Subject: Six-axis arm with gripper

Hello,

We supply loading units to builders of lathes and packing machines, who fit them to their own machines. They now ask for a robot that one operator can work beside. We need a six-axis collaborative arm with a two-finger gripper, 200 a year.

It should carry 5 kg, not counting the gripper, at a reach of 800 mm from shoulder to wrist centre, and repeat within ±0.1 mm. Base and shoulder should reach 80°/s, and base and tool must turn 300° either way. Arm and gripper together should weigh no more than 24 kg. The gripper has to take parts up to 85 mm wide and close in 2 s. If power fails, neither the arm nor the part may drop. Touching a person must stop the arm, to ISO/TS 15066.

There is coolant mist, so the arm must meet IP54; the gripper need not. Nothing may hang outside the arm where it could snag.

It stands on our 180 mm square plate, which has eight M6 threads and two 6 mm dowels on a 145 mm circle. Tools fit to ISO 9409-1-50-4-M6. Our cabinet supplies 48 V DC and EtherCAT through one 8.8 mm cable, which arrives at floor level; typical draw should be 180 W.

We can pay about €11,000 each, without the cabinet. You are a machine shop that has castings and mouldings made outside. Patterns and moulds must pay for themselves within three years, and the moulds must open in two halves without slides.

Regards,
Purchasing, machine loading

---

**What the joints must hold**

The worst pose is the arm stretched out level. I split the 800 mm reach into 380 mm of upper arm and 420 mm of forearm, and the tool face lies 120 mm beyond the wrist centre. At that face 5 kg asks 49 N × 0.92 m = 45 N m of the shoulder. The links, their drives and the gripper add about 88 N m, so J2 holds about 133 N m. The same sum gives about 60 N m at J3 and 10 N m at J5.

The brief puts the part in a gripper, though, and the pads sit up to about 250 mm beyond the tool face. That adds 49 × 0.25 = 12 N m to each: 145, 72 and 22 N m. I carry both cases through.

**Gears and motors**

A planetary gear is cheaper, but 3 arc minutes of backlash at 1.15 m is 1 mm, ten times what is allowed. I take strain wave gears of 101 to 1 with their crossed roller bearings built in. An absolute 19-bit encoder ring reads each output, and one count at 1.15 m is 0.014 mm.

One drive size for all six joints would simplify buying. It would also add about 5.3 kg of gears, motors and brakes, so I use three sizes, each twice:

- J1 and J2: gear rated 140 N m average and 204 peak. The motor gives 2.4 N m, and 2.4 × 101 × 0.7 = 170 N m.
- J3 and J4: 64 and 107 N m. The motor gives 1.25 × 101 × 0.7 = 88 N m.
- J5 and J6: 30 and 54 N m. The motor gives 0.5 × 101 × 0.7 = 35 N m.

With the load at the tool face every gear stays inside its average rating, but J2 and J3 by only 5 and 6%, on estimated weights. With 5 kg in the fingers at full stretch, J2 is 4% over and J3 12% over. The motors can hold it, but the gears should not live there. J2 and J3 must therefore take the next gear size, and the links round them must grow: J3's new gear is 110 mm across and its boss only 103 mm. That adds a fourth size and makes an arm that is already heavy heavier still, so all these loads must then be summed again.

Each motor shaft has a spring-applied brake. Through the gear they hold 3.2 × 101 = 323, 131 and 56 N m, which is at least 1.8 times the static load at each pitch joint.

**Where a 133 mm drive goes**

From output face to circuit board the large drive is 133 mm long. I first think of a right-angled housing with a drive in each leg. In the shoulder, however, the J2 drive already reaches to 40 mm from the crossing of the axes, and the other leg has only 79 mm to its joint face. Lengthening that leg would raise the shoulder and add metal. So each bent housing holds one drive in its long leg, and its short leg bolts to the output of the drive before. The drives of J1, J3 and J5 sit in the base column, the upper arm's long boss and the forearm's end boss.

The upper arm runs beside the centre plane and the elbow brings the forearm back onto it. The forearm arches over the wrist, so that J6 crosses J5 on the line of J4.

Each link is clamped to its gear by a ring of screws; the forearm has a turned ring between, which six radial M4 screws hold in its end. At J2 twelve M4 on a 77 mm circle share 204 N m, which is 442 N each, carried by friction. At a coefficient of 0.15 that takes 2.9 kN of preload, which presses about 130 MPa under each head into a casting that yields at 165. The screws could pull twice as hard, so their tightening torque must be worked out and tried.

**Castings that can be opened**

Milling these links from solid would waste most of each block, and die-casting dies would not pay back on 600 arms. I choose sand-cast A356-T6, with machining at joints, seals and seats. Sand cores give the hollow bends.

A closed bend would be stiffest, but nobody could reach the plugs. I leave the outer side of each bend open under a moulded PC-ABS cover, and less than half a pipe carries the load. An open section twists easily, so the shoulder's wall there is 10 mm and the elbow's 8 mm; the wrist manages with 4.5 mm. I estimate peaks of 100 MPa in the housings with J1 and J2 at peak together, and 115 MPa in a brake stop, against a yield of about 165 MPa. That needs a load test. The 100 MPa can return in every cycle, and sand-cast A356 endures only about 60, so the walls must be thickened there, on the outside because J2's drive leaves only 4 mm within, and tested for fatigue.

The upper arm has the same problem along 380 mm. A 4 mm cast deck under its lid closes the trough to a box, with a window at each joint. In the forearm a hollow spine under the hood does this and carries the wires.

The moulds may have no slides. The screws of covers, lid and hood therefore lie in flutes or wells that open the way the mould draws, and the holes in the bend covers are drilled in a jig. The lid is long and its shrinkage uncertain, so two screws place it and ten sit in slots.

**Wires through the middle**

An outside hose would snag, and slip rings at six joints would cost too much. Every drive is hollow instead. A tube turns with the output, of 14 mm bore in the four larger drives and 9 mm in the two small ones. In the first five drives six loose wires lie slack in it between rubber grips and wind round each other; the last has four thin wires for the tool. That allows ±360° at base and tool.

The supply cable enters through an M16 gland in the foot. One line of 48 V feeds only brakes and gate drivers, so opening it closes the brakes whatever the controllers do.

Against mist there is a lip seal at each seam, foam under covers, lid and hood, and rubber between the base and its floor.

**A grip that stays shut**

Air would need a hose through six joints and would lose the part with the pressure. I use a 22 mm gear motor and an M6 × 1 lead screw. Its lead angle is about 3.4°, so friction locks it and the motor rests while holding.

The nut swings two outer links through slide blocks, and parallel 80 mm links keep the pads level. Between 20° and 71.5° the opening goes from 2 × (9.5 + 80 cos 20° − 35) = 99 mm to nothing. The nut moves 14.8 mm, or 14.8 turns, which is 1.5 s at the motor's unloaded 600 rpm.

The linkage pulls hardest when open. With 480 N on the nut I expect 160 N at each pad at full opening, about 85 N on an 85 mm part and only 45 N on thin ones. Two pads at 45 N need a friction of 49 / 90 = 0.54 to hold 5 kg at rest. So heavy thin parts are a weak spot: only round ones that lie in the pads' 3 mm hollow have more than friction to hold them. Even 85 mm parts need 49 / 170 = 0.29, which coolant can undercut. Heavy parts must therefore be held by changeable fingertips shaped to them, not by friction, and tried wet.

Links, carriers and frame are milled from 6061, since 200 sets don't justify dies. The rubber fingertips are bonded on, so shaped ones are changed together with their carriers.

**Building and service**

Each drive is put together and run in on the bench, then slid into its link and screwed down. Work goes outward from the base: drive, seam seal, next link, with the harness threaded at each step. J1 to J5 share one 74 mm board. In J5 it is wider than the 67 mm seat, so it goes in from behind. The base floor goes on with its gland and supply cable, then the wiring is tested, and covers, lid and hood close the arm. All of them come off again to reach the plugs.

**Check against the brief**

- Reach 800 mm: met, 380 + 420.
- Payload 5 kg: missed as a continuous load in the fingers at full stretch, where J2 and J3 exceed their average ratings but not their peaks. With the load at the tool face the gears only just carry it. The castings need their thicker walls and heavy parts their shaped fingertips, and both are then to be tested.
- Mass 24 kg: missed. Arm and gripper add up to about 27 kg; the thick open housings are part of the price of access. Larger gears, the wider links round them and thicker walls add to that, and I see no cheap cure: could your machines carry it?
- Repeatability ±0.1 mm: to be tested. The forearm also bends by an estimated 0.8 mm under 5 kg in the fingers.
- Speed 80°/s: to be tested under load. The drives are set for 95°/s, at 1,600 rpm of the motor. Such speeds are only for when nobody is near.
- Turning 300° either way: met at 360°. The life of the twisted wires is to be tested, and only the controller limits travel, as there are no hard stops. That limit must be made safety-rated, or stops added.
- Parts of 85 mm: met, 99 mm.
- Closing in 2 s: to be tested; it needs 450 rpm.
- Holding without power: the brakes have the margin above, and the screw locks itself. To be tested with a part in the pads.
- Stopping on contact: to be tested. I read it from motor current, which saves six torque sensors but feels gear friction too. At 80°/s the outstretched fingers go at 1.4 rad/s × 1.17 m = 1.6 m/s, a blow that no sensor softens. Each arm therefore comes with a safety scanner, and while that sees someone near, the controller holds the fingers to 0.25 m/s, which is 12°/s at full stretch. The arm gets the sensors if contact forces still exceed ISO/TS 15066.
- IP54 for the arm: to be tested.
- Nothing outside to snag: met. Along the arm all wires run inside. The gripper's two thin leads would lie open for about 19 mm between its bracket and its shell, so the lower shell has a duct over them that ends 1 mm short of the bracket.
- 180 W: to be tested.
- Stand: met. The foot is 162 mm across, with eight M6 bolts in pockets inside that and two 6 mm dowel holes, all on a 145 mm circle, and the cable gland reaches 83 mm from the centre, which is still over the plate.
- One 8.8 mm cable at floor level: it fits, as the gland takes 5 to 9 mm and sits 15 mm above the plate. But the arm needs three separate 48 V lines in it, for motors, logic and brakes: can your cabinet give them?
- Tool face: met, made to the standard's sizes: four M6 threads and a 6 mm dowel hole on a 50 mm circle, round a 31.5 mm recess.
- Price, and payback of patterns and moulds: not costed; both must be worked out from suppliers' offers and our own machining hours. Sand castings, slide-free moulds, shared boards and paired drive sizes serve it, though the larger gears leave J2 and J4 without a twin, and the scanner adds to the price.

The model that follows still lacks the larger gears with their wider links, thicker castings, shaped fingertips and the scanner. All four hold up its release, as do the travel limits, the contact tests with the scanner, the costing and your answers on the mass and the cabinet.

design.py (build123d, millimetres) builds the pieces and their assembly, and ends with product, the parts list, where each made piece names the folder of its shop programs. Its other words: bodies: what moves as one, the first standing still; joins: how the copies of a body hold; joints: a tree, each at 0 in the pose drawn; stops: copies that meet at the end of a range; loops: pins that close a linkage; couples: gears, screws, belts and cables; cables: drawn only; order: each copy with the way it comes from, and how far; show: about six seconds of the product at work; stands: false if it is held, hung or bolted down; mounted: what a wall, door or bench holds; yearly: how many are made in a year; spec: the ratings, loads, sizes and flows of such a product; drives: what moves each axis; tools: tool points with their payload. Part 1 of 4:

FILE: design.py
"""Six-axis collaborative arm, 5 kg at 800 mm, with a two-finger linkage gripper."""

import math
from collections import defaultdict
from functools import cache

from build123d import *


class Sizes:
    """A named set of sizes."""

    def __init__(self, **sizes):
        self.__dict__.update(sizes)


SHOULDER_HEIGHT, UPPER_ARM, FOREARM = 252, 380, 420
POSE = {"J1": 0, "J2": 17.5, "J3": 111, "J4": 7.5, "J5": 0, "J6": -3.5}
TRAVEL = {"J1": 360, "J2": 135, "J3": 150, "J4": 360, "J5": 180, "J6": 360}  # to each side of it
SEAM = 1  # gap between two links
TICK_D, TICK_LENGTH = 1.5, 4  # zero marks at the quarter turns
LEAD_IN = 0.5
EDGE_BREAK = 0.3  # on the cut edges of the castings, before they are painted
PITCH = {2: 0.4, 2.5: 0.45, 3: 0.5, 4: 0.7, 6: 1}
CLEAR = {2: 2.4, 2.5: 2.9, 3: 3.4, 4: 4.5, 6: 6.6}
CAP_HEAD = {2: 3.8, 2.5: 4.5, 3: 5.5, 4: 7, 6: 10}  # ISO 4762
SUNK_HEAD = {2.5: 5.6, 3: 6.72, 4: 8.96}  # ISO 10642
LOW_KEY = {2.5: 1.5, 3: 2, 4: 2.5}  # the socket of a sunk or button head
SLIP = 0.02  # play of a pilot, taken off the male part
BOND = 0.06  # play of a bonded seat
BEARING_FIT, RUBBER_FIT = 0.01, 0.3  # oversize of a journal (k5), and of a rubber piece in its bore
# Every screw in metal is set with medium threadlocker; those of the joints are of class 12.9.

# Drives: z = 0 is the back of the gear unit, and the output looks up
RATIO = 101  # flexspline held, circular spline driven; at peak_amps and 70 to 75% efficiency each motor gives its joint's peak
LARGE = Sizes(
    name="Large", size=25, rated=140, peak=204, speed=95,
    od=110, pcd=102, bolts=12, m=4, hat=3.5, hat_bore=92, race=88, race_width=19, spline_od=85, spline=10.5, teeth=63.5, cam=14,
    out_pcd=77, out_bolts=12, out_plate=6, pilot=44, web=8, recess=111, inset=12, case_od=92, case_flange=8,
    stator=85, stack=23, coil=5.5, air=63, rotor_bore=51, rim=2.2, torque=2.4, amps=10.5, peak_amps=12,
    journal=25, bearing=37, bearing_width=7, bearing_name="6805", shaft_bore=20, collar=40, seal=47, cam_pcd=33, cam_m=3, cam_sink=3.2,
    tube=19, tube_bore=14, tail=17, tail_bearing=23, tail_name="6703", plate=9, brake_od=83, brake=21, brake_pcd=75, brake_torque=3.2, phase=2.2,
    front_seal=32, front_seal_width=4, hub_wall=4, hat_ring=93, spline_ring=68,
    long_bolt=40, keeper=30, out_bolt=20, cam_bolt=16, brake_bolt=25,
    grams=dict(hat=150, outer=450, inner=390, spline=190, cam=210, stack=291, coils=170, rotor=191, brake=480, disc=45),
)
MEDIUM = Sizes(
    name="Medium", size=20, rated=64, peak=107, speed=140,
    od=90, pcd=84, bolts=12, m=3, hat=3, hat_bore=76, race=72, race_width=17.5, spline_od=70, spline=7.5, teeth=51, cam=12,
    out_pcd=62, out_bolts=12, out_plate=6, pilot=44, web=8, recess=91, inset=11, case_od=77, case_flange=6.5,
    stator=70, stack=18, coil=5, air=51, rotor_bore=40, rim=2, torque=1.25, amps=8.2, peak_amps=9.5,
    journal=25, bearing=37, bearing_width=7, bearing_name="6805", shaft_bore=20, collar=40, seal=47, cam_pcd=30.5, cam_m=2.5, cam_sink=0.5,
    tube=19, tube_bore=14, tail=17, tail_bearing=23, tail_name="6703", plate=9, brake_od=69, brake=19, brake_pcd=62, brake_torque=1.3, phase=2.2,
    front_seal=32, front_seal_width=4, hub_wall=4, hat_ring=77, spline_ring=54,
    long_bolt=35, keeper=25, out_bolt=20, cam_bolt=16, brake_bolt=25,
    grams=dict(hat=90, outer=290, inner=240, spline=105, cam=100, stack=161, coils=110, rotor=113, brake=310, disc=35),
)
SMALL = Sizes(
    name="Small", size=17, rated=30, peak=54, speed=180,
    od=80, pcd=74, bolts=12, m=3, hat=3, hat_bore=66, race=63, race_width=15, spline_od=60, spline=6.5, teeth=43.5, cam=10.5,
    out_pcd=54, out_bolts=8, out_plate=4.5, pilot=32, web=5.5, recess=86, inset=8, case_od=67, case_flange=5,
    stator=60, stack=10, coil=4.5, air=43, rotor_bore=33, rim=1.8, torque=0.5, amps=4.6, peak_amps=7,
    journal=17, bearing=26, bearing_width=5, bearing_name="6803", shaft_bore=13.5, collar=28, seal=35, cam_pcd=23.5, cam_m=2, cam_sink=2.2,
    tube=13, tube_bore=9, tail=12, tail_bearing=18, tail_name="6701", plate=7, brake_od=59, brake=13, brake_pcd=53, brake_torque=0.55, phase=1.7,
    front_seal=23, front_seal_width=3, hub_wall=2.5, hat_ring=67, spline_ring=46,
    long_bolt=30, keeper=22, out_bolt=16, cam_bolt=12, brake_bolt=16,
    grams=dict(hat=65, outer=205, inner=160, spline=68, cam=62, stack=70, coils=66, rotor=53, brake=165, disc=22),
)
WASHER, SEAL_WIDTH, SPIGOT, FLAT, DOWEL, TUBE_RELIEF, TUBE_COLLAR, TUBE_COLLAR_DEPTH = 0.7, 4, 1.5, 0.7, 3, 0.4, 1.5, 1
# The gear's grease is shut in by an O-ring under the hat, one on the circular spline, and a lip seal on the shaft at each side
CORD, GROOVE, GROOVE_DEPTH = 1, 1.3, 0.75  # an O-ring is squeezed by a quarter, and fills 80% of its groove
SEAL_SINK, SHAFT_ROOM, TRACK_RELIEF = 0.5, 0.6, 0.1  # the front seal's track is thinner than the journal, so that the bearing passes it
PLATE_SHOULDER, PLATE_FLANGE, PLATE_M, PLATE_TAP, BRAKE_PLAY = 1, 1.5, 2.5, 6.5, 0.2  # the brake plate's flange lies on the end of the motor case
BRAKE_BOLTS, PLATE_SCREWS, LEAD_ANGLE, LEAD_NOTCH, LEAD_ROOM = (0, 120, 240), (30, 150, 210, 330), 90, 10, 3.5
FAST_RING, SLOW_RING, RING_WIDTH, RING_GAP, RING_M, RING_SETTING = 44, 33, 4, 0.5, 2.5, 1  # the encoder rings of the motor and of the output, and how far they can slide
READER_D, READER_HOLE, READER, READ_HEAD, READER_PCD, READER_SCREWS, TAIL_WIDTH = 48, 24, 1, 1, 41, (60, 240), 4
END_WALL, END_SPIGOT, END_PLAY, END_FLOOR, END_SCREWS, END_THREAD, END_NOTCH, END_NOTCH_DEPTH, NOTCHES = 1.5, 2.5, 0.1, 3, (60, 180, 300), 7, 12, 11, (LEAD_ANGLE, 270)  # the end cap
BOARD, BOARD_HOLE, BOARD_NOTCH, BOARD_GAP, POST_PCD, POSTS, POST_D, POST_M = 1.6, 16, 10, 2.5, 57, (0, 120, 240), 6, 2.5
for d in (LARGE, MEDIUM, SMALL):
    d.top = d.hat + 1 + d.race_width + d.spline  # front of the gear unit
    d.face = d.top + d.out_plate  # where the next link is bolted on
    d.front = d.top + max(0.5, d.cam_m - d.cam_sink + 0.7)  # the front bearing clears the heads of the wave generator's screws
    d.washer_seat = d.front + d.bearing_width + WASHER
    d.seal_seat = d.washer_seat + SEAL_SINK + d.front_seal_width
    d.nose = d.seal_seat + d.hub_wall
    d.out_od = d.spline_od + 5
    d.seat = d.face + d.case_flange  # from that face down to the seat in the carrying link
    d.stack_front = -d.case_flange - 1 - d.coil
    d.stack_back = d.stack_front - d.stack
    d.plate_front = d.stack_back - d.coil - 1
    d.back = d.plate_front - d.plate
    d.case_end = d.back + PLATE_SHOULDER
    d.cap_rim = d.case_end - PLATE_FLANGE
    d.brake_back = d.back - d.brake
    d.fast = d.brake_back - RING_GAP  # where the two encoder rings are set
    d.slow = d.fast - RING_WIDTH - RING_GAP
    d.end_floor = d.slow - RING_WIDTH - RING_GAP - READ_HEAD - READER
    d.end_back = d.end_floor - END_FLOOR
    d.tube_end = d.end_floor - TAIL_WIDTH
    d.board_front = d.end_back - BOARD_GAP
    d.hub, d.ring_seat, d.track = d.journal - 0.2, d.journal - 1, d.journal - TRACK_RELIEF
    d.lead_radius = d.stator / 2 - 4

# Drive boards, and for each socket its radius, its angle, and the way that it opens, from the radius
MOTOR_SOCKET, MOTOR_PINS = (22.5, 38, 90), -5.9  # the bridges lie on the other side, round its pins, which are so far from its middle
HEAT_PAD, HEAT_PAD_WINDOW, HEAT_PAD_SHIFT = (14, 21, 2), (11.5, 4, 2), -3.2
JOINT_BOARD = Sizes(name="Large", d=74, sockets={"motor": MOTOR_SOCKET, "power in": (26, 296, 78), "power out": (26, 210, -90), "bus in": (31, 146, 0), "bus out": (18.2, 103, 3),
                                                 "encoder": (17, 252, 0), "brake": (29, 256, 0), "thermistor": (32.5, 345, 0)})
TOOL_BOARD = Sizes(name="Small", d=65, sockets={"motor": MOTOR_SOCKET, "power in": (23, 302, 90), "bus in": (26, 150, 180), "tool": (27, 185, 180),
                                                "encoder": (17, 256, 0), "brake": (27.5, 217, 180), "thermistor": (20, 102, 0)})

# Harness: loose, finely stranded FEP wires, each with its socket and its angle in a cable tube
HARNESS = [
    Sizes(d=2.2, finish="red plastic", socket="power", pin=-2.5, angle=180),  # 48 V of the motors, 1.5 mm2
    Sizes(d=2.2, finish="black plastic", socket="power", pin=2.5, angle=240),  # 0 V, 1.5 mm2
    Sizes(d=1.8, finish="green plastic", socket="bus", pin=3, angle=0),  # two twisted pairs, contacts 1 to 4
    Sizes(d=1.8, finish="blue plastic", socket="bus", pin=0, angle=60),
    Sizes(d=1.2, finish="white plastic", socket="bus", pin=-2.25, angle=300),  # 48 V of the logic, 0.25 mm2, contact 5
    Sizes(d=1.2, finish="yellow plastic", socket="bus", pin=-3.75, angle=120),  # 48 V of the brakes and gate drivers, 0.25 mm2, contact 6
]
TOOL_LEAD = [Sizes(d=1.2, finish=f"{colour} plastic", socket="tool", pin=2.25 - 1.5 * k, angle=90 * k) for k, colour in enumerate(("red", "black", "green", "white"))]  # 24 V, 0 V and RS-485, 0.25 mm2, contacts 1 to 4
BUNDLE, GRIP_LENGTH = 2.7, 4  # the radius at which the wires lie

# L-shaped modules: the axes cross at the origin, the long leg (z) holds a drive, the short leg (x) is bolted to one
WALL, GASKET, FREE_GASKET, GASKET_IN, GASKET_WIDTH, LEDGE, MOULD_DRAFT, CORE_EDGE = 4.5, 0.8, 1.1, 0.3, 1.6, 14, 0.6, 3
FLUTE, FLUTE_IN, FLUTE_FOOT, FLUTE_FLOOR, FLUTE_BOSS, COVER_BOSS, FOOT_SET_BACK, COVER_TAP = 6.2, 3.6, 9.2, 2.5, 11, 9.2, 2.2, 8
WIDE_FLUTE = 6.8  # in the long lid and hood, whose shrinkage shifts their holes
SEAL_REBATE, LIP_PRESS, SEALING_WASHER = 2, 0.5, 0.5
SHOULDER_WALL, ELBOW_WALL = 10, 8  # in the bend, where the cover leaves half a pipe to carry the arm
GUSSET, GUSSET_LENGTH = 6, 12  # from the shoulder's web to its wall, behind the two tight corners of the rim
SHOULDER = Sizes(name="Shoulder", r=60, seal=115, wall=2.8, cast_wall=SHOULDER_WALL, bend=72, short=91, long=161, held=LARGE, on=LARGE, inset=LARGE.inset,
                 rim=[(68, -90, 0), (68, 8, 6), (10, 8, 20), (10, 79, 28), (-90, 79, 0)], flutes=(-45, 0, 45))
ELBOW = Sizes(name="Elbow", r=51.5, seal=95, wall=3.6, cast_wall=ELBOW_WALL, bend=72, short=100, long=169, held=MEDIUM, on=MEDIUM, inset=MEDIUM.inset,
              rim=[(74, -90, 0), (74, 18, 20), (9, 18, 20), (9, 87, 22), (-90, 87, 0)], flutes=(-45, 0, 45))
WRIST = Sizes(name="Wrist", r=48, seal=91, wall=2.5, cast_wall=WALL, bend=55, short=63, long=118, held=SMALL, on=SMALL, inset=-15,
              rim=[(49, -90, 0), (49, -26, 30), (8, 53, 14), (-90, 53, 0)], flutes=(-30, 30))

# Base
BASE_HEIGHT = SHOULDER_HEIGHT - SHOULDER.short
FOOT_R, FOOT_HEIGHT, CONE_TOP, FOOT_BORE = 81, 37, 56, 59
FOOT_PCD, FOOT_BOLTS, POCKET_D, POCKET_FLOOR = 145, 8, 12, 24
FOOT_DOWELS, FOOT_DOWEL, FOOT_DOWEL_DEPTH = (0, 180), 6, 10  # locate the robot on its stand
NOTCH_WIDTH, NOTCH_HEIGHT, NOTCH_R = 30, 26, 8
FLOOR_R, FLOOR, FLOOR_TOP, FLOOR_GASKET, FLOOR_PCD, FLOOR_SCREWS = 67, 2, 4, 1, 127, range(0, 360, 60)
FLOOR_RECESS = FLOOR_TOP + GASKET
BULKHEAD_Y, BULKHEAD_PLAY, BULKHEAD_RELIEF, BULKHEAD_SQUEEZE, INLET_Z, INLET_D = -57, 1, 2.5, 0.7, 15.3, 16
GLAND_THREAD, GLAND_AF, GLAND_HEX, GLAND_NECK, GLAND_NECK_TOP, GLAND_HEIGHT, GLAND_BORE, GLAND_INSERT = 6, 18, 5, 15, 14, 21, 9.8, 12.2  # cable gland M16 x 1.5, EN 62444
LOCKNUT_AF, LOCKNUT, GLAND_WASHER = 19, 2.8, 20
SUPPLY_CABLE, JACKET_END, GLAND_SQUEEZE = 8.8, 9, 0.3

# Upper arm: x along the joint axes, z from J2 to J3
ARM_R, ARM_BOSS_R, ARM_INNER, ARM_RIM, ARM_ROUND, ARM_BLEND, ARM_DRAFT = 60.1, 60.9, 174, 209, 30, 8, 1.5
ARM_END_R = ELBOW.r + 0.2  # the long boss, at its seam
ARM_DECK, ARM_WINDOWS = 4, (92, 96)  # the wall under the lid that closes the arm to a box, and its openings at J2 and J3
LID_R, LID_HEIGHT, LID_ROUND, LID_WALL, LID_GAP = 60.5, 13.5, 12, 2.5, 1
LID_GASKET, LID_SPACER = 1.5, 7  # the foam is squeezed by a third when the spacers seat
LID_SLOT = 4.6  # the two middle screws place the lid, and the others lie in slots along the arm
LID_SCREW_Y, LID_SCREW_Z, LID_FOOT = 54.5, range(0, UPPER_ARM + 1, UPPER_ARM // 4), 3.2  # five screws along each edge, and one at each end

# Forearm: z along J4, the arch rises toward y
RING_TOP, RING_SPIGOT, RING_BORE, RING_END, RING_SCREW_Z = 186, 90, 73, 199, 192.5
RING_SCREWS = (50, 130, 240, 260, 280, 300)
CUP_TOP, CUP_ROUND, CUP_END_WALL = 213, 5, 4.5
ARCH_CENTRE, ARCH_SEAM = (-60, 377), 204  # (y, z), and the radius about it of the seam, which is milled
ARCH = [(72, 178, 224, 92), (60, 181, 225, 93), (48, 186, 225, 91), (36, 191, 224, 89), (24, 193, 222, 87), (12, 193, 219, 87), (0, 193, 217, 88), (-12, 192, 216, 90)]  # angle, inner and outer radius, width
ARCH_TOP_ROUND, ARCH_UNDER_ROUND, CUP_BLEND, CAP_BLEND, SEAM_DIP_ANGLE, SEAM_TIP = 13, 7, 4, 6, 5, (96, 480)
KEEL = 1.1  # draft of the blade's underside and the cup's end
SPINE_HALF, SPINE_WALL, SPINE_PLAY, SPINE_ROUND, SPINE_START = 26, 4, 1.3, 7, 54  # the hollow back under the hood, and the angle at which its hollow leaves the cup
BOSS_SWELL, BOSS_SWELL_TOP = 7, 143  # the wrist boss is so much thicker where the spine meets it
CAP_TOP, CAP_TILT, CAP_ROUND, HOOD_WALL = 163, 4, 9, 2.5
BLADE_SCREWS, BLADE_FOOT = [(32, 13.5), (33, -0.5)], 6  # x, angle on the arch
CAP_SCREWS = (0, 180, 90)  # angles about J5; the last is at the tip
HEEL_SCREWS = [(x, 55, 192) for x in (-12, 12)]  # they hold the hood's elbow end on two seats in the spine
HOOD_SEAT, TIP_SEAT_SINK = 11, 1.7  # these seats are milled flat, and so is the tip screw's, where the seam is steep
HOOD_HOLE = 3.8  # each screw has 0.8 of play
HOOD_GAP, HOOD_FOAM, HOOD_FOAM_WIDTH = 1, 1.5, 2  # the foam is squeezed by a third when the hood's feet seat

# Tool flange, ISO 9409-1-50-4-M6
FLANGE_D, FLANGE_THICK, FLANGE_PILOT, FLANGE_STEP, FLANGE_RECESS, FLANGE_RECESS_DEPTH, FLANGE_PCD = 84, 17, 63, 6, 31.5, 6, 50
FLANGE_HOLES, FLANGE_TAP, FLANGE_DOWEL_ANGLE, TOOL_SEAL, TOOL_SEAL_SEAT = (45, 135, 225, 315), 10, 90, 4, 8
NOSE_ROOM = 0.3  # over the drive's hub
CONTACT_D, CONTACT_COLLAR, CONTACT_SINK, CONTACT_KEY, CONTACT_PCD = 10, 13, 2, 3, 6  # the tool's socket and plug, keyed toward the dowel

# Gripper: z = 0 is the wrist's seam, the fingers move in x and z
ADAPTER_D, ADAPTER_PLAY, ADAPTER_TOP, SIDE_SCREW_Z, SIDE_SCREWS, SIDE_POCKET, SIDE_POCKET_DEPTH = 80, 0.15, 11, 6, 8, 8, 3
ADAPTER_SPIGOT, ADAPTER_FLOOR, ADAPTER_WAY, TOOL_PLUG_TOP = 5.5, 4.2, 6, 7
PLUG_LEAD_Z, PLUG_SLEEVE, PLUG_SLEEVE_END, PLUG_SLOT, PLUG_SLOT_END = 5.5, 2.4, 6, 3, 13  # the plug's lead leaves its side, and goes in ahead of it through a slot
KEY_PIN_AT, KEY_PIN_DEPTH = (36.5, 22.5), 4  # radius and angle of the pin by which the gripper fits one way only
BRACKET_D, BRACKET_FLOOR, BRACKET_TOP, BLOCK_HALF, BLOCK_TOP, BLOCK_BORE, BLOCK_GAP, BLOCK_WAY = 93, 12.5, 17.5, 14, 36, 24, 14, 54
TAIL_SCREWS, TAIL_Z = (-31, -19, 19, 31), 28
FRAME_HALF, LINK_HALF, FORK_HALF, CARRIER_HALF, TIP_HALF = 3, 7.8, 3.2, 17, 10
FRAME_OUTLINE = [(40, BRACKET_TOP), (40, 39), (50, 39), (50, 65), (45, 72), (45, 96), (17, 126), (14, 135)]
MOTOR_D, MOTOR_LENGTH, MOTOR_FACE, MOTOR_PILOT, MOTOR_PCD, MOTOR_SHAFT = 22, 51, 59, 12, 17, 4
MOUNT_HALF, MOUNT_WIDTH, MOUNT_BACK, MOUNT_FRONT, WINDOW_HALF = 17, 15, 39, 63, 14.5
LUG_HALF, LUG_R, BUSH_D, BUSH_LENGTH, BUSH_HALF, THRUST_D, THRUST = 8.5, 5, 5.5, 4, 6, 9, 4
SCREW_D, SCREW_HUB, SCREW_JOURNAL, NUT_HALF, NUT_BACK, NUT_FRONT, NUT_PIN_X, NUT_PIN = 6, 10, 4, 4.5, 3, 6, 10, 3
RELIEF, RELIEF_D, HUB_ROOM, BACK_WASHER, MOTOR_PILOT_LENGTH = 2, 4.7, 0.8, 1, 2
SHIM, SHIM_D, END_FLOAT = 0.5, 8, 0.1  # shims are picked for each gripper, 0.2 to 0.8 in steps of 0.1, so that the lead screw floats by 0.05 to 0.15
SLIDER, SLIDER_ROUND, NUT_PIN_HALF, CRANK_ROUND = 6, 0.5, 8, 3  # square blocks on the nut's pins run in the cranks' forks
LINK, OPEN, SHUT, CRANK, CRANK_LENGTH, PIVOT, KNUCKLE = 80, 20, 71.5, 126, 19.5, 5, 6
EYE_PLAY = 0.08  # of a pin in a link, half of which the hard anodising takes
SLIDER_PLAY = 0.15  # of a block in its fork; over 0.1 is left after hard anodising
OUTER_ROOT, INNER_ROOT = (25, 79), (9.5, 128.5)
SHELL_TOP, SHELL_WALL, SHELL_RIM, SHELL_NOTCH, SHELL_RIB, SHELL_BLEND = 28, 2, 8.5, 12.5, 6, 4
SHELL_INNER_BLEND = 1.5  # where the walls meet each other and the roof
SKIRT, SKIRT_FROM, SKIRT_TO = 5, 40, 62  # behind the outer links the rim comes down to the frame: its height, and where it starts in x and ends in z
SHELL_LEVELS = [(SHELL_RIM, [(46, 36.5), (53, 45), (53, 103), (28, 143)]), (20, [(43, 37), (49, 44), (49, 107), (27, 142)]), (SHELL_TOP, [(33, 44), (37, 48), (41, 114), (25, 137)])]
SHELL_SCREWS = [(0, 44, MOUNT_HALF), (0, 112, LUG_HALF), (-44.5, 54, LUG_HALF), (44.5, 54, LUG_HALF)]  # x, z, height of the seat
LOBE_AT, LOBE_R, LOBE_TOP = (-40, 88), 27, 31
HAND_WAY, HAND_BOARD, HAND_BOARD_AT, HAND_BOARD_Z, HAND_BOARD_HOLES = (8.5, 19.5), (56, 36), 86, 16, (48, 28)
DUCT_HALF, DUCT_TOP, DUCT_GAP = 11.5, 23, 1  # the room over the two leads between shell and bracket, and the duct's distance from the bracket
TIP_X, TIP_WIDTH, TIP_STEP, TIP_END, PAD_HALF, PAD_BACK, PAD_FACE = -20.5, 17, 22, 69, 8, 30, -35  # from the front knuckle
EYE_R, INNER_EYE_R, CARRIER_R, OUTER_FORK, INNER_FORK, BELLY, BELLY_HALF = 7, 6, 8.5, 36, 16, 44, 12
OUTER_WINDOWS, INNER_WINDOW, WINDOW = (46, 62), 29, (12, 7)
KNUCKLE_HEAD, KNUCKLE_HEAD_HEIGHT = 13, 1.8
KNUCKLE_BUSH, KNUCKLE_BUSH_LENGTH, KNUCKLE_BUSH_HALF = 8, 6, 8  # two in each eye
NUT_OPEN, NUT_SHUT = (OUTER_ROOT[1] - (OUTER_ROOT[0] - NUT_PIN_X) * math.tan(math.radians(angle + CRANK)) for angle in (OPEN, SHUT))
THREAD_END, HUB_FRONT = round(NUT_OPEN + NUT_FRONT + 0.05, 1), round(NUT_SHUT - NUT_BACK - HUB_ROOM, 1)  # open, the nut stops on the thrust bearing; shut, the pads meet before it reaches the hub
WINDOW_FRONT = THREAD_END + THRUST
REAR_KNUCKLE = (OUTER_ROOT[0] - INNER_ROOT[0], OUTER_ROOT[1] - INNER_ROOT[1])  # seen from the front one


# ---------------------------------------------------------------- shared features

UP = (Align.CENTER, Align.CENTER, Align.MIN)
DOWN = (Align.CENTER, Align.CENTER, Align.MAX)
FLIP = Rot(180, 0, 0)


def polar(radius, angle, z=0):
    return radius * math.cos(math.radians(angle)), radius * math.sin(math.radians(angle)), z


def circle_of(pcd, angles, z=0):
    return [polar(pcd / 2, angle, z) for angle in angles]


def between(count):
    """Even angles that leave the quarter turns free."""
    return [(k + 0.5) * 360 / count for k in range(count)]


def radial(radius, angle, z):
    """A plane on a cylinder about z that looks outward."""
    return Plane(polar(radius, angle, z), x_dir=(0, 0, 1), z_dir=polar(1, angle))


def turned(profile):
    """The solid of a closed (radius, z) profile; a third number breaks that corner at 45 degrees."""
    with BuildPart() as body:
        with BuildSketch(Plane.XZ):
            Polygon(*broken(profile), align=None)
        revolve(axis=Axis.Z)
    return body.part


def broken(profile):
    points = []
    for before, (r, z, *size), after in zip(profile[-1:] + profile, profile, profile[1:] + profile[:1]):
        for other in (before, after) if size else (None,):
            step = (Vector(other[:2]) - Vector(r, z)).normalized() * size[0] if other else Vector()
            points.append((round(r + step.X, 4), round(z + step.Y, 4)))
    area = sum(a[0] * b[1] - a[1] * b[0] for a, b in zip(points, points[1:] + points[:1]))
    return points if area > 0 else points[::-1]


def ring(bore, od, z0, z1):
    return turned([(bore / 2, z0), (od / 2, z0), (od / 2, z1), (bore / 2, z1)])


def rounded(corners):
    """A face in XY through (x, y, radius) corners."""
    with BuildSketch() as shape:
        Polygon(*broken([c[:2] for c in corners]), align=None)
        for x, y, radius in corners:
            if radius:
                fillet(shape.vertices().sort_by_distance((x, y, 0))[0], radius)
    return shape.sketch


def mirrored(half):
    return [*half, *[(-x, *rest) for x, *rest in reversed(half)]]


def flared(radius, length, angle):
    """A half circle whose sides run on along x and open by an angle."""
    x, y, _ = polar(radius, 90 + angle)
    wide = y + (length - x) * math.tan(math.radians(angle))
    with BuildSketch() as shape:
        with BuildLine():
            ThreePointArc((x, y), (-radius, 0), (x, -y))
            Polyline((x, -y), (length, -wide), (length, wide), (x, y))
        make_face()
    return shape.sketch


def tapered(diameter, z0, z1):
    """A boss or pin of a moulding, which widens from z0 to z1."""
    return turned([(0, z0), (diameter / 2, z0), (diameter / 2 + abs(z1 - z0) * math.tan(math.radians(MOULD_DRAFT)), z1), (0, z1)])


def drilled(diameter, depth):
    """A blind hole down from z = 0 that ends in the drill's point."""
    return turned([(0, 0), (diameter / 2, 0), (diameter / 2, -depth), (0, -depth - 0.3 * diameter)])


def tapped(m, depth):
    """A blind thread down from z = 0, with its core hole three pitches deeper."""
    core, floor = (m - PITCH[m]) / 2, depth + 3 * PITCH[m]
    return turned([(0, 0), (m / 2, 0), (m / 2, -depth), (core, -depth), (core, -floor), (0, -floor - 0.6 * core)])


def sunk(m, depth):
    """A countersunk clearance hole down from z = 0."""
    rim, bore = SUNK_HEAD[m] / 2 + 0.2, CLEAR[m] / 2
    return turned([(0, 1), (rim + 1, 1), (bore, bore - rim), (bore, -depth), (0, -depth)])


def spread(tool, places, frame=Location()):
    """Copies of a cutting solid at points or planes."""
    return [frame * (p.location if isinstance(p, Plane) else Location(p)) * tool for p in places]


def bores(diameter, depth):
    return Solid.make_cylinder(diameter / 2, depth, Plane.XY.offset(-depth))


def ticks(radius, frame, z):
    """Zero marks on the skin, from z down."""
    return spread(bores(TICK_D, TICK_LENGTH), circle_of(2 * radius, range(0, 360, 90), z), frame)


def seat_room(d, end, seal, stock=0):
    """The room for a drive in its carrying link, whose rim lies at z = end; z = 0 is the drive's output face."""
    recess, bore, floor = d.recess / 2 - stock, d.case_od / 2 - stock, -d.seat + stock
    mouth = [(recess, end + stock)] if stock else [(recess, end - SEAL_REBATE), (seal / 2, end - SEAL_REBATE), (seal / 2, end)]
    lead, corner = ((), (CORE_EDGE,)) if stock else ((LEAD_IN,), ())
    return turned([(0, -d.seat - LEDGE - 1), (bore, -d.seat - LEDGE - 1), (bore, floor, *lead), (recess, floor, *corner), *mouth, (0, end + stock)])


def ledge(d, skin, slope=1):
    """The shelf that a drive is bolted to, blended into the wall behind it."""
    back, inner = -d.seat - LEDGE, d.case_od / 2 - 3
    return [(inner, back), (d.case_od / 2 + 2, back), (skin - 2, back - slope * (skin - 4 - d.case_od / 2))]


def seat_threads(d, frame):
    return spread(tapped(d.m, seat_depth(d)), circle_of(d.pcd, between(d.bolts), -d.seat), frame)


def seat_depth(d):
    return d.long_bolt - d.case_flange - d.hat - d.race_width + 2 * PITCH[d.m]


def web_room(d, stock=0):
    """What is cut from the web that bears on a drive's output face (z = 0)."""
    recess, pilot = d.out_od / 2 + 2 - stock, d.pilot / 2 - stock
    lead, corner = ((), (CORE_EDGE,)) if stock else ((LEAD_IN,), ())
    return turned([(0, -d.inset - 5), (recess, -d.inset - 5), (recess, -stock, *corner), (pilot, -stock, *lead), (pilot, d.web + 3), (0, d.web + 3)])


def web_holes(d, frame):
    bolts = circle_of(d.out_pcd, between(d.out_bolts), d.web)
    faces = [(x, y, z + 2) for x, y, z in bolts]
    dowel = [polar(d.out_pcd / 2, 270, d.web + 2)]
    return [*spread(bores(CLEAR[d.m], d.web), bolts, frame), *spread(bores(CAP_HEAD[d.m] + 1, 2), faces, frame), *spread(bores(DOWEL + 0.03, d.web + 2), dowel, frame)]


# ---------------------------------------------------------------- base

J1_SEAT = Plane((0, 0, BASE_HEIGHT + LARGE.inset), x_dir=(0, -1, 0), z_dir=(0, 0, 1)).location


def base_skin(stock=0):
    top = BASE_HEIGHT - SEAM / 2 + stock
    with BuildPart() as skin:
        with BuildSketch(Plane.XZ):
            add(rounded([(0, -stock, 0), (FOOT_R, -stock, 0), (FOOT_R, FOOT_HEIGHT, 2), (SHOULDER.r, CONE_TOP, 6), (SHOULDER.r, top, 0), (0, top, 0)]))
        revolve(axis=Axis.Z)
    return skin.part


def base_room(stock=0):
    face, inner = BASE_HEIGHT + LARGE.inset, SHOULDER.r - WALL - 0.5
    under = face - LARGE.seat - LEDGE
    mouth = [(FOOT_BORE, -stock)] if stock else [(FLOOR_R + 0.4, 0), (FLOOR_R + 0.4, FLOOR_RECESS), (FOOT_BORE, FLOOR_RECESS)]
    with BuildPart() as room:
        add(turned([(0, -stock), *mouth, (FOOT_BORE, FOOT_HEIGHT), (inner, CONE_TOP - 6), (inner, under - 7), (LARGE.case_od / 2 + 2, under), (0, under)]))
        add(J1_SEAT * seat_room(LARGE, -LARGE.inset - SEAM / 2, SHOULDER.seal, stock))
    return room.part


def make_base():
    bolts = circle_of(FOOT_PCD, between(FOOT_BOLTS), CONE_TOP)
    with BuildPart() as base:
        add(base_skin())
        add(base_room(), mode=Mode.SUBTRACT)
        with BuildSketch(Plane.XZ.offset(FOOT_BORE - 8)):  # cable notch
            RectangleRounded(NOTCH_WIDTH, 2 * NOTCH_HEIGHT, NOTCH_R)
        extrude(amount=FOOT_R, mode=Mode.SUBTRACT)
        add(spread(bores(POCKET_D, CONE_TOP - POCKET_FLOOR), bolts) + spread(bores(CLEAR[6], CONE_TOP), bolts), mode=Mode.SUBTRACT)
        add(seat_threads(LARGE, J1_SEAT) + ticks(SHOULDER.r, Location(), BASE_HEIGHT - SEAM / 2), mode=Mode.SUBTRACT)
        add(spread(Rot(180, 0, 0) * tapped(3, COVER_TAP), circle_of(FLOOR_PCD, FLOOR_SCREWS, FLOOR_RECESS)), mode=Mode.SUBTRACT)
        add(spread(Rot(180, 0, 0) * drilled(FOOT_DOWEL, FOOT_DOWEL_DEPTH), circle_of(FOOT_PCD, FOOT_DOWELS)), mode=Mode.SUBTRACT)
    return base.part


def make_base_floor():
    half, top = NOTCH_WIDTH / 2 - BULKHEAD_PLAY, NOTCH_HEIGHT - BULKHEAD_PLAY - FLOOR_TOP + FLOOR
    with BuildPart() as floor:
        with BuildSketch():
            Circle(FLOOR_R)
            with Locations((0, BULKHEAD_Y)):
                Rectangle(2 * (half + BULKHEAD_RELIEF), FLOOR_R, align=(Align.CENTER, Align.MAX), mode=Mode.SUBTRACT)
            with Locations(*circle_of(FLOOR_PCD, FLOOR_SCREWS)):
                Circle(CLEAR[3] / 2, mode=Mode.SUBTRACT)
        extrude(amount=FLOOR)
        with BuildSketch(Plane.YZ):  # the bend
            with Locations((BULKHEAD_Y, 2 * FLOOR)):
                Circle(2 * FLOOR)
                Circle(FLOOR, mode=Mode.SUBTRACT)
                Rectangle(2 * FLOOR, 2 * FLOOR, align=(Align.MAX, Align.MAX), mode=Mode.INTERSECT)
        extrude(amount=half, both=True)
        with BuildSketch(Plane.XZ.offset(FLOOR - BULKHEAD_Y)):  # the bulkhead closes the notch
            add(rounded(mirrored([(half, 2 * FLOOR, 0), (half, top, NOTCH_R)])))
            with Locations((0, INLET_Z - FLOOR_TOP + FLOOR)):
                Circle(INLET_D / 2 + 0.2, mode=Mode.SUBTRACT)
        extrude(amount=FLOOR)
    return floor.part


def make_floor_gasket():  # its ends meet the bulkhead's gasket
    with BuildPart() as gasket:
        with BuildSketch():
            Circle(FLOOR_R)
            Circle(FOOT_BORE - 2, mode=Mode.SUBTRACT)
            Rectangle(NOTCH_WIDTH + 2 * (BULKHEAD_RELIEF + BULKHEAD_SQUEEZE - BULKHEAD_PLAY), FLOOR_R, align=(Align.CENTER, Align.MAX), mode=Mode.SUBTRACT)
            with Locations(*circle_of(FLOOR_PCD, FLOOR_SCREWS)):
                Circle(CLEAR[3] / 2, mode=Mode.SUBTRACT)
        extrude(amount=FLOOR_GASKET)
    return gasket.part


def bulkhead_gasket():  # lies round the bulkhead, is squeezed by over a third, and plugs the bend's reliefs
    half, top, low, thick = NOTCH_WIDTH / 2 - BULKHEAD_PLAY, NOTCH_HEIGHT - BULKHEAD_PLAY, FLOOR_TOP - FLOOR, 1.6 * BULKHEAD_PLAY
    foot, squeeze = half + BULKHEAD_RELIEF, BULKHEAD_SQUEEZE
    with BuildPart() as strip:
        with BuildSketch(Plane.XZ.offset(-BULKHEAD_Y)):
            add(rounded(mirrored([(foot + squeeze, low, 0), (foot + squeeze, FLOOR_RECESS + squeeze, 0), (half + thick, FLOOR_RECESS + squeeze, 0), (half + thick, top + thick, NOTCH_R + thick)])))
            add(rounded(mirrored([(half, 0, 0), (half, top, NOTCH_R)])), mode=Mode.SUBTRACT)
        extrude(amount=2 * FLOOR)
    return strip.part


# ---------------------------------------------------------------- L-shaped modules

for m in (SHOULDER, ELBOW, WRIST):
    m.seat = Location((0, 0, m.long + m.inset))
    m.web = Plane((m.short - m.on.inset, 0, 0), x_dir=(0, 0, 1), z_dir=(-1, 0, 0)).location
    m.short_rim, m.long_rim, out = m.rim[0][0] + GASKET, m.rim[-1][1] + GASKET, m.r - FLUTE_IN
    m.screws = [Plane((m.short_rim, polar(out, a)[1], -polar(out, a)[0]), x_dir=(0, 0, -1), z_dir=(-1, 0, 0)) for a in m.flutes]
    m.screws += [Plane((-polar(out, a)[0], polar(out, a)[1], m.long_rim), x_dir=(-1, 0, 0), z_dir=(0, 0, -1)) for a in m.flutes]


@cache
def pipe_bend(m, radius, past=0, open_side=False):
    """A round bar along the module's centre line; with `open_side` it flares toward the inside of the bend, as a mould's core must."""
    short, long = m.short - SEAM / 2 + past, m.long - SEAM / 2 + past
    with BuildPart() as bar:
        with BuildLine(Plane.XZ) as path:
            FilletPolyline((short, 0), (0, 0), (0, long), radius=m.bend)
        with BuildSketch(Plane((short, 0, 0), x_dir=(0, 0, 1), z_dir=(-1, 0, 0))):
            if open_side:
                add(flared(radius, 22, 1))
            else:
                Circle(radius)
        sweep(path=path.wire())
    return bar.part


@cache
def cover_zone(m, grown=0):
    """The outer side of the bend, which the cover takes."""
    with BuildPart() as zone:
        with BuildSketch(Plane.XZ):
            add(rounded([*m.rim, (-90, -90, 0)]))
            if grown:
                offset(amount=grown, kind=Kind.INTERSECTION)
        extrude(amount=2 * m.r, both=True)
    return zone.part


@cache
def module_room(m, stock=0):
    """All that is hollow in a housing: the bend between web and ledge, and the mouths of both legs."""
    end, inner, back = -m.inset - SEAM / 2, m.r - m.cast_wall, m.on.web + 1
    with BuildPart() as room:
        add(pipe_bend(m, inner))
        if m is SHOULDER:
            with BuildSketch(Plane(m.web * Plane.YZ.location)):  # the room narrows between the gussets
                add(rounded(mirrored([(inner - GUSSET, back, CORE_EDGE), (inner + GUSSET, back + 2 * GUSSET_LENGTH, 0), (inner + GUSSET, m.short + m.r, 0)])))
            extrude(amount=m.long, both=True, mode=Mode.INTERSECT)
        add(m.seat * turned([(0, -m.held.seat - LEDGE), *ledge(m.held, m.r, 0.3 if m is WRIST else 1), (m.r - 2, end + 1), (0, end + 1)]), mode=Mode.SUBTRACT)
        add(m.web * turned([(0, -m.on.inset), (m.r - 2, -m.on.inset), (m.r - 2, back + m.cast_wall - 2 + CORE_EDGE), (inner - CORE_EDGE, back), (0, back)]), mode=Mode.SUBTRACT)
        add(spread(turned([(0, 1), (FLUTE_BOSS / 2, 1), (FLUTE_BOSS / 2, -11), (0, -11 - FLUTE_BOSS)]), m.screws), mode=Mode.SUBTRACT)  # bosses of the cover's screws
        add([m.seat * seat_room(m.held, end, m.seal, stock), m.web * web_room(m.on, stock)])
    return room.part


def module_housing(m):
    with BuildPart() as housing:
        add(pipe_bend(m, m.r))
        add(cover_zone(m, GASKET), mode=Mode.SUBTRACT)
        add(module_room(m), mode=Mode.SUBTRACT)
        if m is WRIST:  # seat of the tool flange's lip seal
            with Locations((0, 0, m.long - SEAM / 2)):
                Cylinder(m.seal / 2, TOOL_SEAL_SEAT, align=DOWN, mode=Mode.SUBTRACT)
        add(seat_threads(m.held, m.seat) + web_holes(m.on, m.web) + spread(tapped(3, COVER_TAP), m.screws), mode=Mode.SUBTRACT)
        add(ticks(m.r, Location(), m.long - SEAM / 2) + ticks(m.r, m.web, TICK_LENGTH + SEAM / 2 - m.on.inset), mode=Mode.SUBTRACT)
    return housing.part


@cache
def flute(width=FLUTE):
    """The groove of a cover screw; z = 0 is the rim that the cover lies on, and it opens along x, the way the mould draws."""
    with BuildPart() as groove:
        extrude(Pos(0, 0, FLUTE_FOOT + GASKET) * flared(width / 2, 2 * FLUTE, 1), amount=55, dir=(0, 0, 1), taper=-MOULD_DRAFT)
    return groove.part


@cache
def screw_slot():
    """A cover screw's way, open to the inside so that the core leaves it; it ends under the flute's floor."""
    return extrude(Pos(0, 0, -1) * Rot(0, 0, 180) * flared(CLEAR[3] / 2, FLUTE_BOSS, 1), amount=FLUTE_FOOT + GASKET + 1 - FLUTE_FLOOR, dir=(0, 0, 1))


@cache
def cover_foot():
    """Bears on the housing beside a screw, and limits the squeeze of the gasket."""
    with BuildPart() as foot:
        Cylinder(COVER_BOSS / 2, GASKET, align=UP)
        split(bisect_by=Plane((-FOOT_SET_BACK, 0, GASKET), z_dir=(-1, 0, 1.1)), keep=Keep.TOP)
        add(screw_slot(), mode=Mode.SUBTRACT)
    return foot.part


@cache
def cover_room(m):
    with BuildPart() as room:
        add(pipe_bend(m, m.r - m.wall, 1, True))
        for screw in m.screws:  # bosses of the screws
            extrude(screw * flared(COVER_BOSS / 2, 12, 3), amount=65, dir=screw.z_dir, mode=Mode.SUBTRACT)
        add(spread(screw_slot(), m.screws))
    return room.part


@cache
def moulded_cover(m):
    with BuildPart() as cover:
        add(pipe_bend(m, m.r))
        add(cover_zone(m), mode=Mode.INTERSECT)
        add(cover_room(m), mode=Mode.SUBTRACT)
        add(spread(cover_foot(), m.screws))
        add(spread(flute(), m.screws), mode=Mode.SUBTRACT)
    return cover.part


def flute_floors(m):
    return [plane.offset(FLUTE_FOOT + GASKET) for plane in m.screws]


def module_cover(m):
    """The floors of the flutes are drilled, so that the screws' washers seal all round."""
    with BuildPart() as cover:
        add(moulded_cover(m))
        add(spread(bores(CLEAR[3], FLUTE_FLOOR + 1), flute_floors(m)), mode=Mode.SUBTRACT)
    return cover.part


def module_gasket(m):
    with BuildPart() as cord:
        add(pipe_bend(m, m.r - GASKET_IN))
        add(cover_zone(m, FREE_GASKET), mode=Mode.INTERSECT)
        add(cover_zone(m), mode=Mode.SUBTRACT)
        add(pipe_bend(m, m.r - GASKET_IN - GASKET_WIDTH, 1), mode=Mode.SUBTRACT)
    return cord.part


def make_shoulder_housing():
    return module_housing(SHOULDER)


def make_elbow_housing():
    return module_housing(ELBOW)


def make_wrist_housing():
    return module_housing(WRIST)


def make_shoulder_cover():
    return module_cover(SHOULDER)


def make_elbow_cover():
    return module_cover(ELBOW)


def make_wrist_cover():
    return module_cover(WRIST)


# ---------------------------------------------------------------- upper arm

J2_WEB = Plane((SHOULDER.long + LARGE.inset, 0, 0), x_dir=(0, 0, -1), z_dir=(1, 0, 0)).location
J3_SEAT = Plane((ELBOW.short - MEDIUM.inset, 0, UPPER_ARM), x_dir=(0, 0, -1), z_dir=(-1, 0, 0)).location
ARM_FACE = Plane((ARM_RIM, 0, 0), x_dir=(0, 0, 1), z_dir=(1, 0, 0))  # the lid's side; its x runs along the arm
LID_SPOTS = [(0, 180), *[(z, angle) for z in LID_SCREW_Z for angle in (-90, 90)], (UPPER_ARM, 0)]
LID_FLUTES = [Plane(Pos(z, 0) * Rot(0, 0, angle) * Pos(LID_SCREW_Y, 0)) for z, angle in LID_SPOTS]  # x looks out of the edge
LID_SCREWS = [tuple(plane.origin) for plane in LID_FLUTES]


def stadium(radius):
    with BuildSketch() as outline:
        with Locations((UPPER_ARM / 2, 0)):
            SlotCenterToCenter(UPPER_ARM, 2 * radius)
    return outline.sketch


def trough(radius, depth, edge, draft=ARM_DRAFT):
    """A drafted bar with round ends, from z = 0 down, with its lower edge rounded."""
    with BuildPart() as bar:
        extrude(stadium(radius), amount=-depth, taper=draft)
        fillet(bar.edges().group_by(Axis.Z)[0], edge)
    return bar.part


@cache
def arm_skin(stock=0):
    """Along the lid's plane: z = 0 is the rim, and the bosses point down."""
    low, high = ARM_RIM - SHOULDER.long - SEAM / 2 + stock, ARM_RIM - ELBOW.short - SEAM / 2 + stock
    with BuildPart() as skin:
        add(trough(ARM_R, ARM_RIM - ARM_INNER, ARM_ROUND))
        for x, radius, depth in ((0, SHOULDER.r, low), (UPPER_ARM, ARM_END_R, high)):
            add(Pos(x, 0) * turned([(0, 0), (ARM_BOSS_R, 0), (radius, -depth), (0, -depth)]))
            fillet([edge for edge in skin.edges(Select.NEW) if edge.center().Z < -1], ARM_BLEND)
    return skin.part


def arm_deck():
    with BuildPart() as deck:
        extrude(stadium(ARM_R), amount=-ARM_DECK - CORE_EDGE - 1)
        extrude(Pos(0, 0, -ARM_DECK) * stadium(ARM_R - WALL - CORE_EDGE), amount=-CORE_EDGE - 1, taper=-45, mode=Mode.SUBTRACT)
    return deck.part


@cache
def arm_room(stock=0):
    local, deep = ARM_FACE.location.inverse(), ARM_RIM - ARM_INNER - WALL
    web = ARM_RIM - SHOULDER.long - LARGE.inset - LARGE.web - 1
    shelf = ARM_RIM - ELBOW.short + MEDIUM.inset - MEDIUM.seat - LEDGE
    inner = ARM_R - WALL
    with BuildPart() as room:
        add(trough(inner, deep, ARM_ROUND - WALL))
        with Locations((0, 0, -web)):
            Cylinder(inner + 2, WALL, align=DOWN, mode=Mode.SUBTRACT)
        add(turned([(0, 0), (inner + 0.3, 0), (inner - 0.5, -web, 3), (0, -web)]))
        add(Pos(UPPER_ARM, 0) * turned([(0, 0), (inner + 0.3, 0), (inner - 4, -shelf + 9), (MEDIUM.case_od / 2 + 2, -shelf), (0, -shelf)]))
        add(arm_deck(), mode=Mode.SUBTRACT)
        add(spread(turned([(0, 0), (FLUTE_BOSS / 2, 0), (FLUTE_BOSS / 2 + 0.6, -deep), (0, -deep)]), LID_SCREWS), mode=Mode.SUBTRACT)
        add([Pos(x, 0) * bores(window, ARM_DECK + 1) for x, window in zip((0, UPPER_ARM), ARM_WINDOWS)])
        add([local * J2_WEB * web_room(LARGE, stock), local * J3_SEAT * seat_room(MEDIUM, -MEDIUM.inset - SEAM / 2, ELBOW.seal, stock)])
    return room.part


def make_upper_arm():
    local = ARM_FACE.location.inverse()
    with BuildPart() as arm:
        add(arm_skin())
        add(arm_room(), mode=Mode.SUBTRACT)
        add(web_holes(LARGE, local * J2_WEB) + seat_threads(MEDIUM, local * J3_SEAT) + spread(tapped(3, COVER_TAP), LID_SCREWS), mode=Mode.SUBTRACT)
        add(ticks(SHOULDER.r, local * J2_WEB, TICK_LENGTH + SEAM / 2 - LARGE.inset) + ticks(ELBOW.r, local * J3_SEAT, -MEDIUM.inset - SEAM / 2), mode=Mode.SUBTRACT)
    return arm.part


@cache
def lid_skin():
    with BuildPart() as skin:
        extrude(stadium(LID_R), amount=LID_HEIGHT, taper=ARM_DRAFT)
        fillet(skin.edges().group_by(Axis.Z)[-1], LID_ROUND)
    return skin.part


@cache
def lid_room():
    with BuildPart() as room:
        extrude(stadium(LID_R - LID_WALL), amount=LID_HEIGHT - LID_WALL, taper=ARM_DRAFT)
        fillet(room.edges().group_by(Axis.Z)[-1], LID_ROUND - LID_WALL)
        for plane in LID_FLUTES:  # bosses of the screws
            extrude(plane * flared(FLUTE_BOSS / 2, FLUTE, 1), amount=LID_HEIGHT, dir=(0, 0, 1), taper=-ARM_DRAFT, mode=Mode.SUBTRACT)
    return room.part


def lid_spacers():
    return spread(tapered(LID_SPACER, -LID_GAP, 0), LID_SCREWS)

def lid_wells():
    """Each screw lies in a flute that is open through the lid's edge."""
    with BuildPart() as slot:
        with BuildSketch(Plane.XY.offset(-LID_GAP)):
            SlotOverall(LID_SLOT, CLEAR[3])
        extrude(amount=LID_GAP + LID_FOOT, taper=-MOULD_DRAFT)
    hole, groove = tapered(CLEAR[3], -LID_GAP, LID_FOOT), Pos(0, 0, LID_FOOT - FLUTE_FOOT - GASKET) * flute(WIDE_FLUTE)
    return [Pos(plane.origin) * (hole if z == UPPER_ARM / 2 else slot.part) + plane.location * groove for (z, _), plane in zip(LID_SPOTS, LID_FLUTES)]


def make_arm_lid():
    with BuildPart() as lid:
        add(lid_skin())
        add(lid_room(), mode=Mode.SUBTRACT)
        add(lid_spacers())
        add(lid_wells(), mode=Mode.SUBTRACT)
    return lid.part


def make_lid_gasket():
    with BuildPart() as gasket:
        with BuildSketch():
            add(stadium(LID_R - 0.2))
            add(stadium(ARM_R - WALL), mode=Mode.SUBTRACT)
            with Locations(*LID_SCREWS):
                Circle(FLUTE_BOSS / 2)
                Circle(LID_SPACER / 2 + 0.15, mode=Mode.SUBTRACT)
        extrude(amount=LID_GASKET)
    return gasket.part


# ---------------------------------------------------------------- forearm

J4_WEB = Location((0, 0, ELBOW.long + MEDIUM.inset))
J5_SEAT = Plane((0, WRIST.short - SMALL.inset, FOREARM), x_dir=(0, 0, -1), z_dir=(0, -1, 0)).location
J5_AXIS = Plane((0, 0, FOREARM), x_dir=(1, 0, 0), z_dir=(0, 1, 0)).location  # its z is the forearm's y
HEEL_SEATS = [Plane(at, x_dir=(1, 0, 0), z_dir=(0, 1, 0)) for at in HEEL_SCREWS]
ON_SEAM, ON_BLADE, ON_CAP = slice(len(HEEL_SCREWS), -1), slice(-len(CAP_SCREWS)), slice(-len(CAP_SCREWS), None)  # groups of the hood's screws


def on_arch(radius, angle, x=0):
    return Vector(x, ARCH_CENTRE[0] + polar(radius, angle)[0], ARCH_CENTRE[1] - polar(radius, angle)[1])


def arch_normal(angle):
    return on_arch(1, angle) - on_arch(0, angle)


def across_arch(angle):
    return Plane(on_arch(0, angle), x_dir=(1, 0, 0), z_dir=Vector(1, 0, 0).cross(arch_normal(angle)))


@cache
def blade(wall=0):
    """The arched blade, lofted through sections square to the arch."""
    with BuildPart() as body:
        for angle, inner, outer, width in ARCH:
            half, top = width / 2 - wall, outer - wall
            with BuildSketch(across_arch(angle)):
                add(rounded([(0, inner + wall - KEEL, 0), *mirrored([(half, inner + wall, ARCH_UNDER_ROUND - wall), (half, top, ARCH_TOP_ROUND - wall)])]))
        loft()
    return body.part


@cache
def spine(wall=0):
    """The back that rises from the blade into the hood, and makes a box of it; with a wall, its hollow."""
    with BuildPart() as body:
        for angle, inner, outer, _ in ARCH:
            half, low, top, edge = SPINE_HALF - wall, inner + SPINE_WALL, outer - HOOD_WALL - SPINE_PLAY - wall, SPINE_ROUND - wall
            with BuildSketch(across_arch(angle)):
                add(rounded([(0, top, 0), *mirrored([(half, top - KEEL / 2, edge), (half, low, CORE_EDGE)])]))
        loft()
    return body.part


def seam_outline(grown=0):
    """Seen from the side: all that lies below the seam between the forearm and its hood."""
    start, middle, dip = ((p.Y, p.Z) for p in (on_arch(ARCH_SEAM, angle) for angle in (80, 40, SEAM_DIP_ANGLE)))
    with BuildSketch(Plane.YZ) as outline:
        with BuildLine():
            arch = ThreePointArc(start, middle, dip)
            tip = TangentArc(dip, SEAM_TIP, tangent=arch % 1)
            Polyline(tip @ 1, (ARCH_CENTRE[0], SEAM_TIP[1]), (ARCH_CENTRE[0], start[1]), start)
        make_face()
        if grown:
            offset(amount=grown)
    return outline.sketch


@cache
def under_seam(grown=0):
    with BuildPart() as zone:
        extrude(seam_outline(grown), amount=ARM_R, both=True)
    return zone.part


def seam_point(x, z):
    return under_seam().find_intersection_points(Axis((x, CAP_TOP, z), (0, -1, 0)))[0][0]


@cache
def hood_screws():
    """For each screw of the hood: the plane of its seat on the forearm, and how far above that its head bears."""
    blade_spots = [(side * x, on_arch(ARCH_SEAM, angle).Z, (side, 0, 0), BLADE_FOOT) for x, angle in BLADE_SCREWS for side in (-1, 1)]
    cap_spots = [(x, FOREARM + z, (x, 0, z), FLUTE_FOOT + GASKET) for x, z, _ in circle_of(2 * (WRIST.r - FLUTE_IN - 0.5), CAP_SCREWS)]
    *on_seam, (tip, tip_foot) = [(Plane(seam_point(x, z), x_dir=outward, z_dir=(0, 1, 0)), foot) for x, z, outward, foot in blade_spots + cap_spots]
    return [*[(plane, BLADE_FOOT) for plane in HEEL_SEATS], *on_seam, (tip.offset(-TIP_SEAT_SINK), tip_foot)]


def flat_seats():
    """Those of the two heel screws, and that of the tip screw."""
    return [*HEEL_SEATS, hood_screws()[-1][0]]


def hood_threads():
    return [plane.offset(1.5) for plane, _ in hood_screws()]


def cup(radius, bottom, top, edge):
    with BuildPart() as body:
        add(tapered(2 * radius, top, bottom))
        fillet(body.edges().group_by(Axis.Z)[-1], edge)
    return body.part


def wrist_cap(wall=0, stock=0):
    """The round end of the forearm, whose top follows the arch down."""
    with BuildPart() as cap:
        add(Rot(0, 0, 45) * tapered(2 * (WRIST.r - wall - CAP_TOP * math.tan(math.radians(MOULD_DRAFT))), WRIST.short + SEAM / 2 + CAP_TOP, WRIST.short + SEAM / 2 - stock))
        split(bisect_by=Plane.XY.offset(CAP_TOP - wall).rotated((CAP_TILT, 0, 0)), keep=Keep.BOTTOM)
        fillet(cap.faces().sort_by(Axis.Z)[-1].edges(), CAP_ROUND - wall)
    return J5_AXIS * cap.part


@cache
def arch_body(stock=0):
    with BuildPart() as body:
        add(blade())
        add(wrist_cap(stock=stock))
        fillet(body.edges(Select.NEW), CAP_BLEND)
    return body.part


@cache
def elbow_cup():
    with BuildPart() as body:
        with Locations((0, 0, ELBOW.long - 20)):
            Cylinder(ELBOW.r, CUP_TOP, align=UP)
        with BuildSketch(Plane.XZ):
            Polygon((0, CUP_TOP + KEEL / 2), (-ARM_R, CUP_TOP - KEEL * 0.6), (-ARM_R, 0), (ARM_R, 0), (ARM_R, CUP_TOP - KEEL * 0.6), align=None)
        extrude(amount=ARM_R, both=True, mode=Mode.INTERSECT)
        fillet([edge for edge in body.edges().filter_by(GeomType.ELLIPSE)], CUP_ROUND)
    return body.part


@cache
def forearm_body(stock=0):
    """The blade with its cup and cap, before the hood is parted from it."""
    with BuildPart() as body:
        add(arch_body(stock))
        add(elbow_cup())
        fillet(body.edges(Select.NEW), CUP_BLEND)
    return body.part


@cache
def forearm_skin():
    with BuildPart() as skin:
        add(forearm_body())
        add(under_seam() + elbow_cup(), mode=Mode.INTERSECT)
        add(spine())
        with Locations((0, 0, RING_TOP + 0.2)):
            Box(4 * ARM_R, 4 * ARM_R, ARM_R, align=DOWN, mode=Mode.SUBTRACT)
    return skin.part


@cache
def forearm_rooms(stock=0):
    """The hollows of the cup, the spine and the wrist boss, which are one; the harness runs through them."""
    shelf, bore, roof = -SMALL.seat - LEDGE, RING_SPIGOT / 2 - stock, CUP_TOP - CUP_END_WALL
    lead = [(bore, RING_TOP - stock)] if stock else [(bore + LEAD_IN + 0.2, RING_TOP), (bore, RING_TOP + 0.2 + LEAD_IN)]
    socket = turned([(0, RING_TOP - stock), *lead, (bore, RING_END + 1), (bore - 3 + stock, RING_END + 1), (RING_SPIGOT / 2 - 3, roof, 2), (0, roof)])
    with BuildPart() as duct:
        add(spine(SPINE_WALL))
        split(bisect_by=across_arch(SPINE_START), keep=Keep.TOP)
        split(bisect_by=Plane.XY.offset(FOREARM - SPINE_HALF), keep=Keep.BOTTOM)
        with BuildSketch(Plane.XZ):
            with Locations((0, roof)):
                RectangleRounded(2 * SPINE_HALF - 3 * SPINE_WALL, roof - RING_END - 1, CORE_EDGE, align=(Align.CENTER, Align.MAX))
        extrude(amount=-on_arch(ARCH_SEAM + 13, SPINE_START).Y)
    with BuildPart() as boss:
        add(J5_SEAT * turned([(0, shelf), (SMALL.case_od / 2 + 6, shelf), (WRIST.r - WALL, shelf - 5), (WRIST.r - WALL, shelf - 55), (0, shelf - 55)]))
        with BuildSketch(Plane(J5_AXIS).offset(BOSS_SWELL_TOP)):
            Circle(WRIST.r)
            with Locations((0, -BOSS_SWELL)):
                Circle(WRIST.r - WALL, mode=Mode.SUBTRACT)
        extrude(amount=-BOSS_SWELL_TOP, mode=Mode.SUBTRACT)
        add(spread(bores(FLUTE_BOSS, 60), [plane.offset(10) for plane, _ in hood_screws()[ON_CAP]]), mode=Mode.SUBTRACT)
        add(J5_SEAT * seat_room(SMALL, -SMALL.inset - SEAM / 2, WRIST.seal, stock))
    return socket, duct.part, boss.part


def make_forearm():
    with BuildPart() as arm:
        add(forearm_skin())
        add(list(forearm_rooms()), mode=Mode.SUBTRACT)
        add(spread(sunk(4, 8), [radial(ELBOW.r, angle, RING_SCREW_Z) for angle in RING_SCREWS]), mode=Mode.SUBTRACT)
        add(spread(FLIP * bores(HOOD_SEAT, 2 * HOOD_SEAT), flat_seats()), mode=Mode.SUBTRACT)
        add(seat_threads(SMALL, J5_SEAT) + spread(tapped(3, COVER_TAP + 0.5), hood_threads()), mode=Mode.SUBTRACT)
        add(ticks(WRIST.r, J5_SEAT, -SMALL.inset - SEAM / 2), mode=Mode.SUBTRACT)
    return arm.part


@cache
def inside_hood(wall):
    return blade(wall) + wrist_cap(wall)


def hood_wells():
    planes = [plane for plane, _ in hood_screws()]
    return spread(tapered(WIDE_FLUTE, BLADE_FOOT, 30), planes[ON_BLADE]) + spread(flute(WIDE_FLUTE), planes[ON_CAP])


def hood_holes():
    """They widen downward: their pins stand on the mould's core, and end flat against the floors of the wells."""
    return [plane.location * tapered(HOOD_HOLE, foot, -2) for plane, foot in hood_screws()]


def hood_butt(gap=HOOD_GAP):
    """The hood ends against the cup and the ring."""
    return Pos(0, 0, CUP_TOP + 6) * bores(2 * (ELBOW.r + gap), 70)


@cache
def hood_bosses():
    """They bear on the forearm inside the gasket, and limit its squeeze."""
    with BuildPart() as feet:
        add(spread(tapered(COVER_BOSS, -4, 70), [plane for plane, _ in hood_screws()[ON_SEAM]]))
        add(under_seam(), mode=Mode.SUBTRACT)
        add(spread(tapered(COVER_BOSS, 0, 70), flat_seats()))
        add(inside_hood(HOOD_WALL), mode=Mode.INTERSECT)
    return feet.part


def make_forearm_hood():
    with BuildPart() as hood:
        add(arch_body())
        add([under_seam(HOOD_GAP), inside_hood(HOOD_WALL)], mode=Mode.SUBTRACT)
        add(hood_bosses())
        add([hood_butt(), *hood_wells()], mode=Mode.SUBTRACT)
        add(hood_holes(), mode=Mode.SUBTRACT)
    return hood.part


def hood_gasket():  # lies on the forearm and round its cup, under the hood's rim
    with BuildPart() as strip:
        add(inside_hood(GASKET_IN))
        add([inside_hood(GASKET_IN + HOOD_FOAM_WIDTH), under_seam(), hood_butt(0)], mode=Mode.SUBTRACT)
        add(under_seam(HOOD_FOAM) + hood_butt(HOOD_FOAM), mode=Mode.INTERSECT)
        add(spread(bores(CLEAR[3], 10), [plane.offset(5) for plane, _ in hood_screws()[ON_CAP]]), mode=Mode.SUBTRACT)
    return strip.part
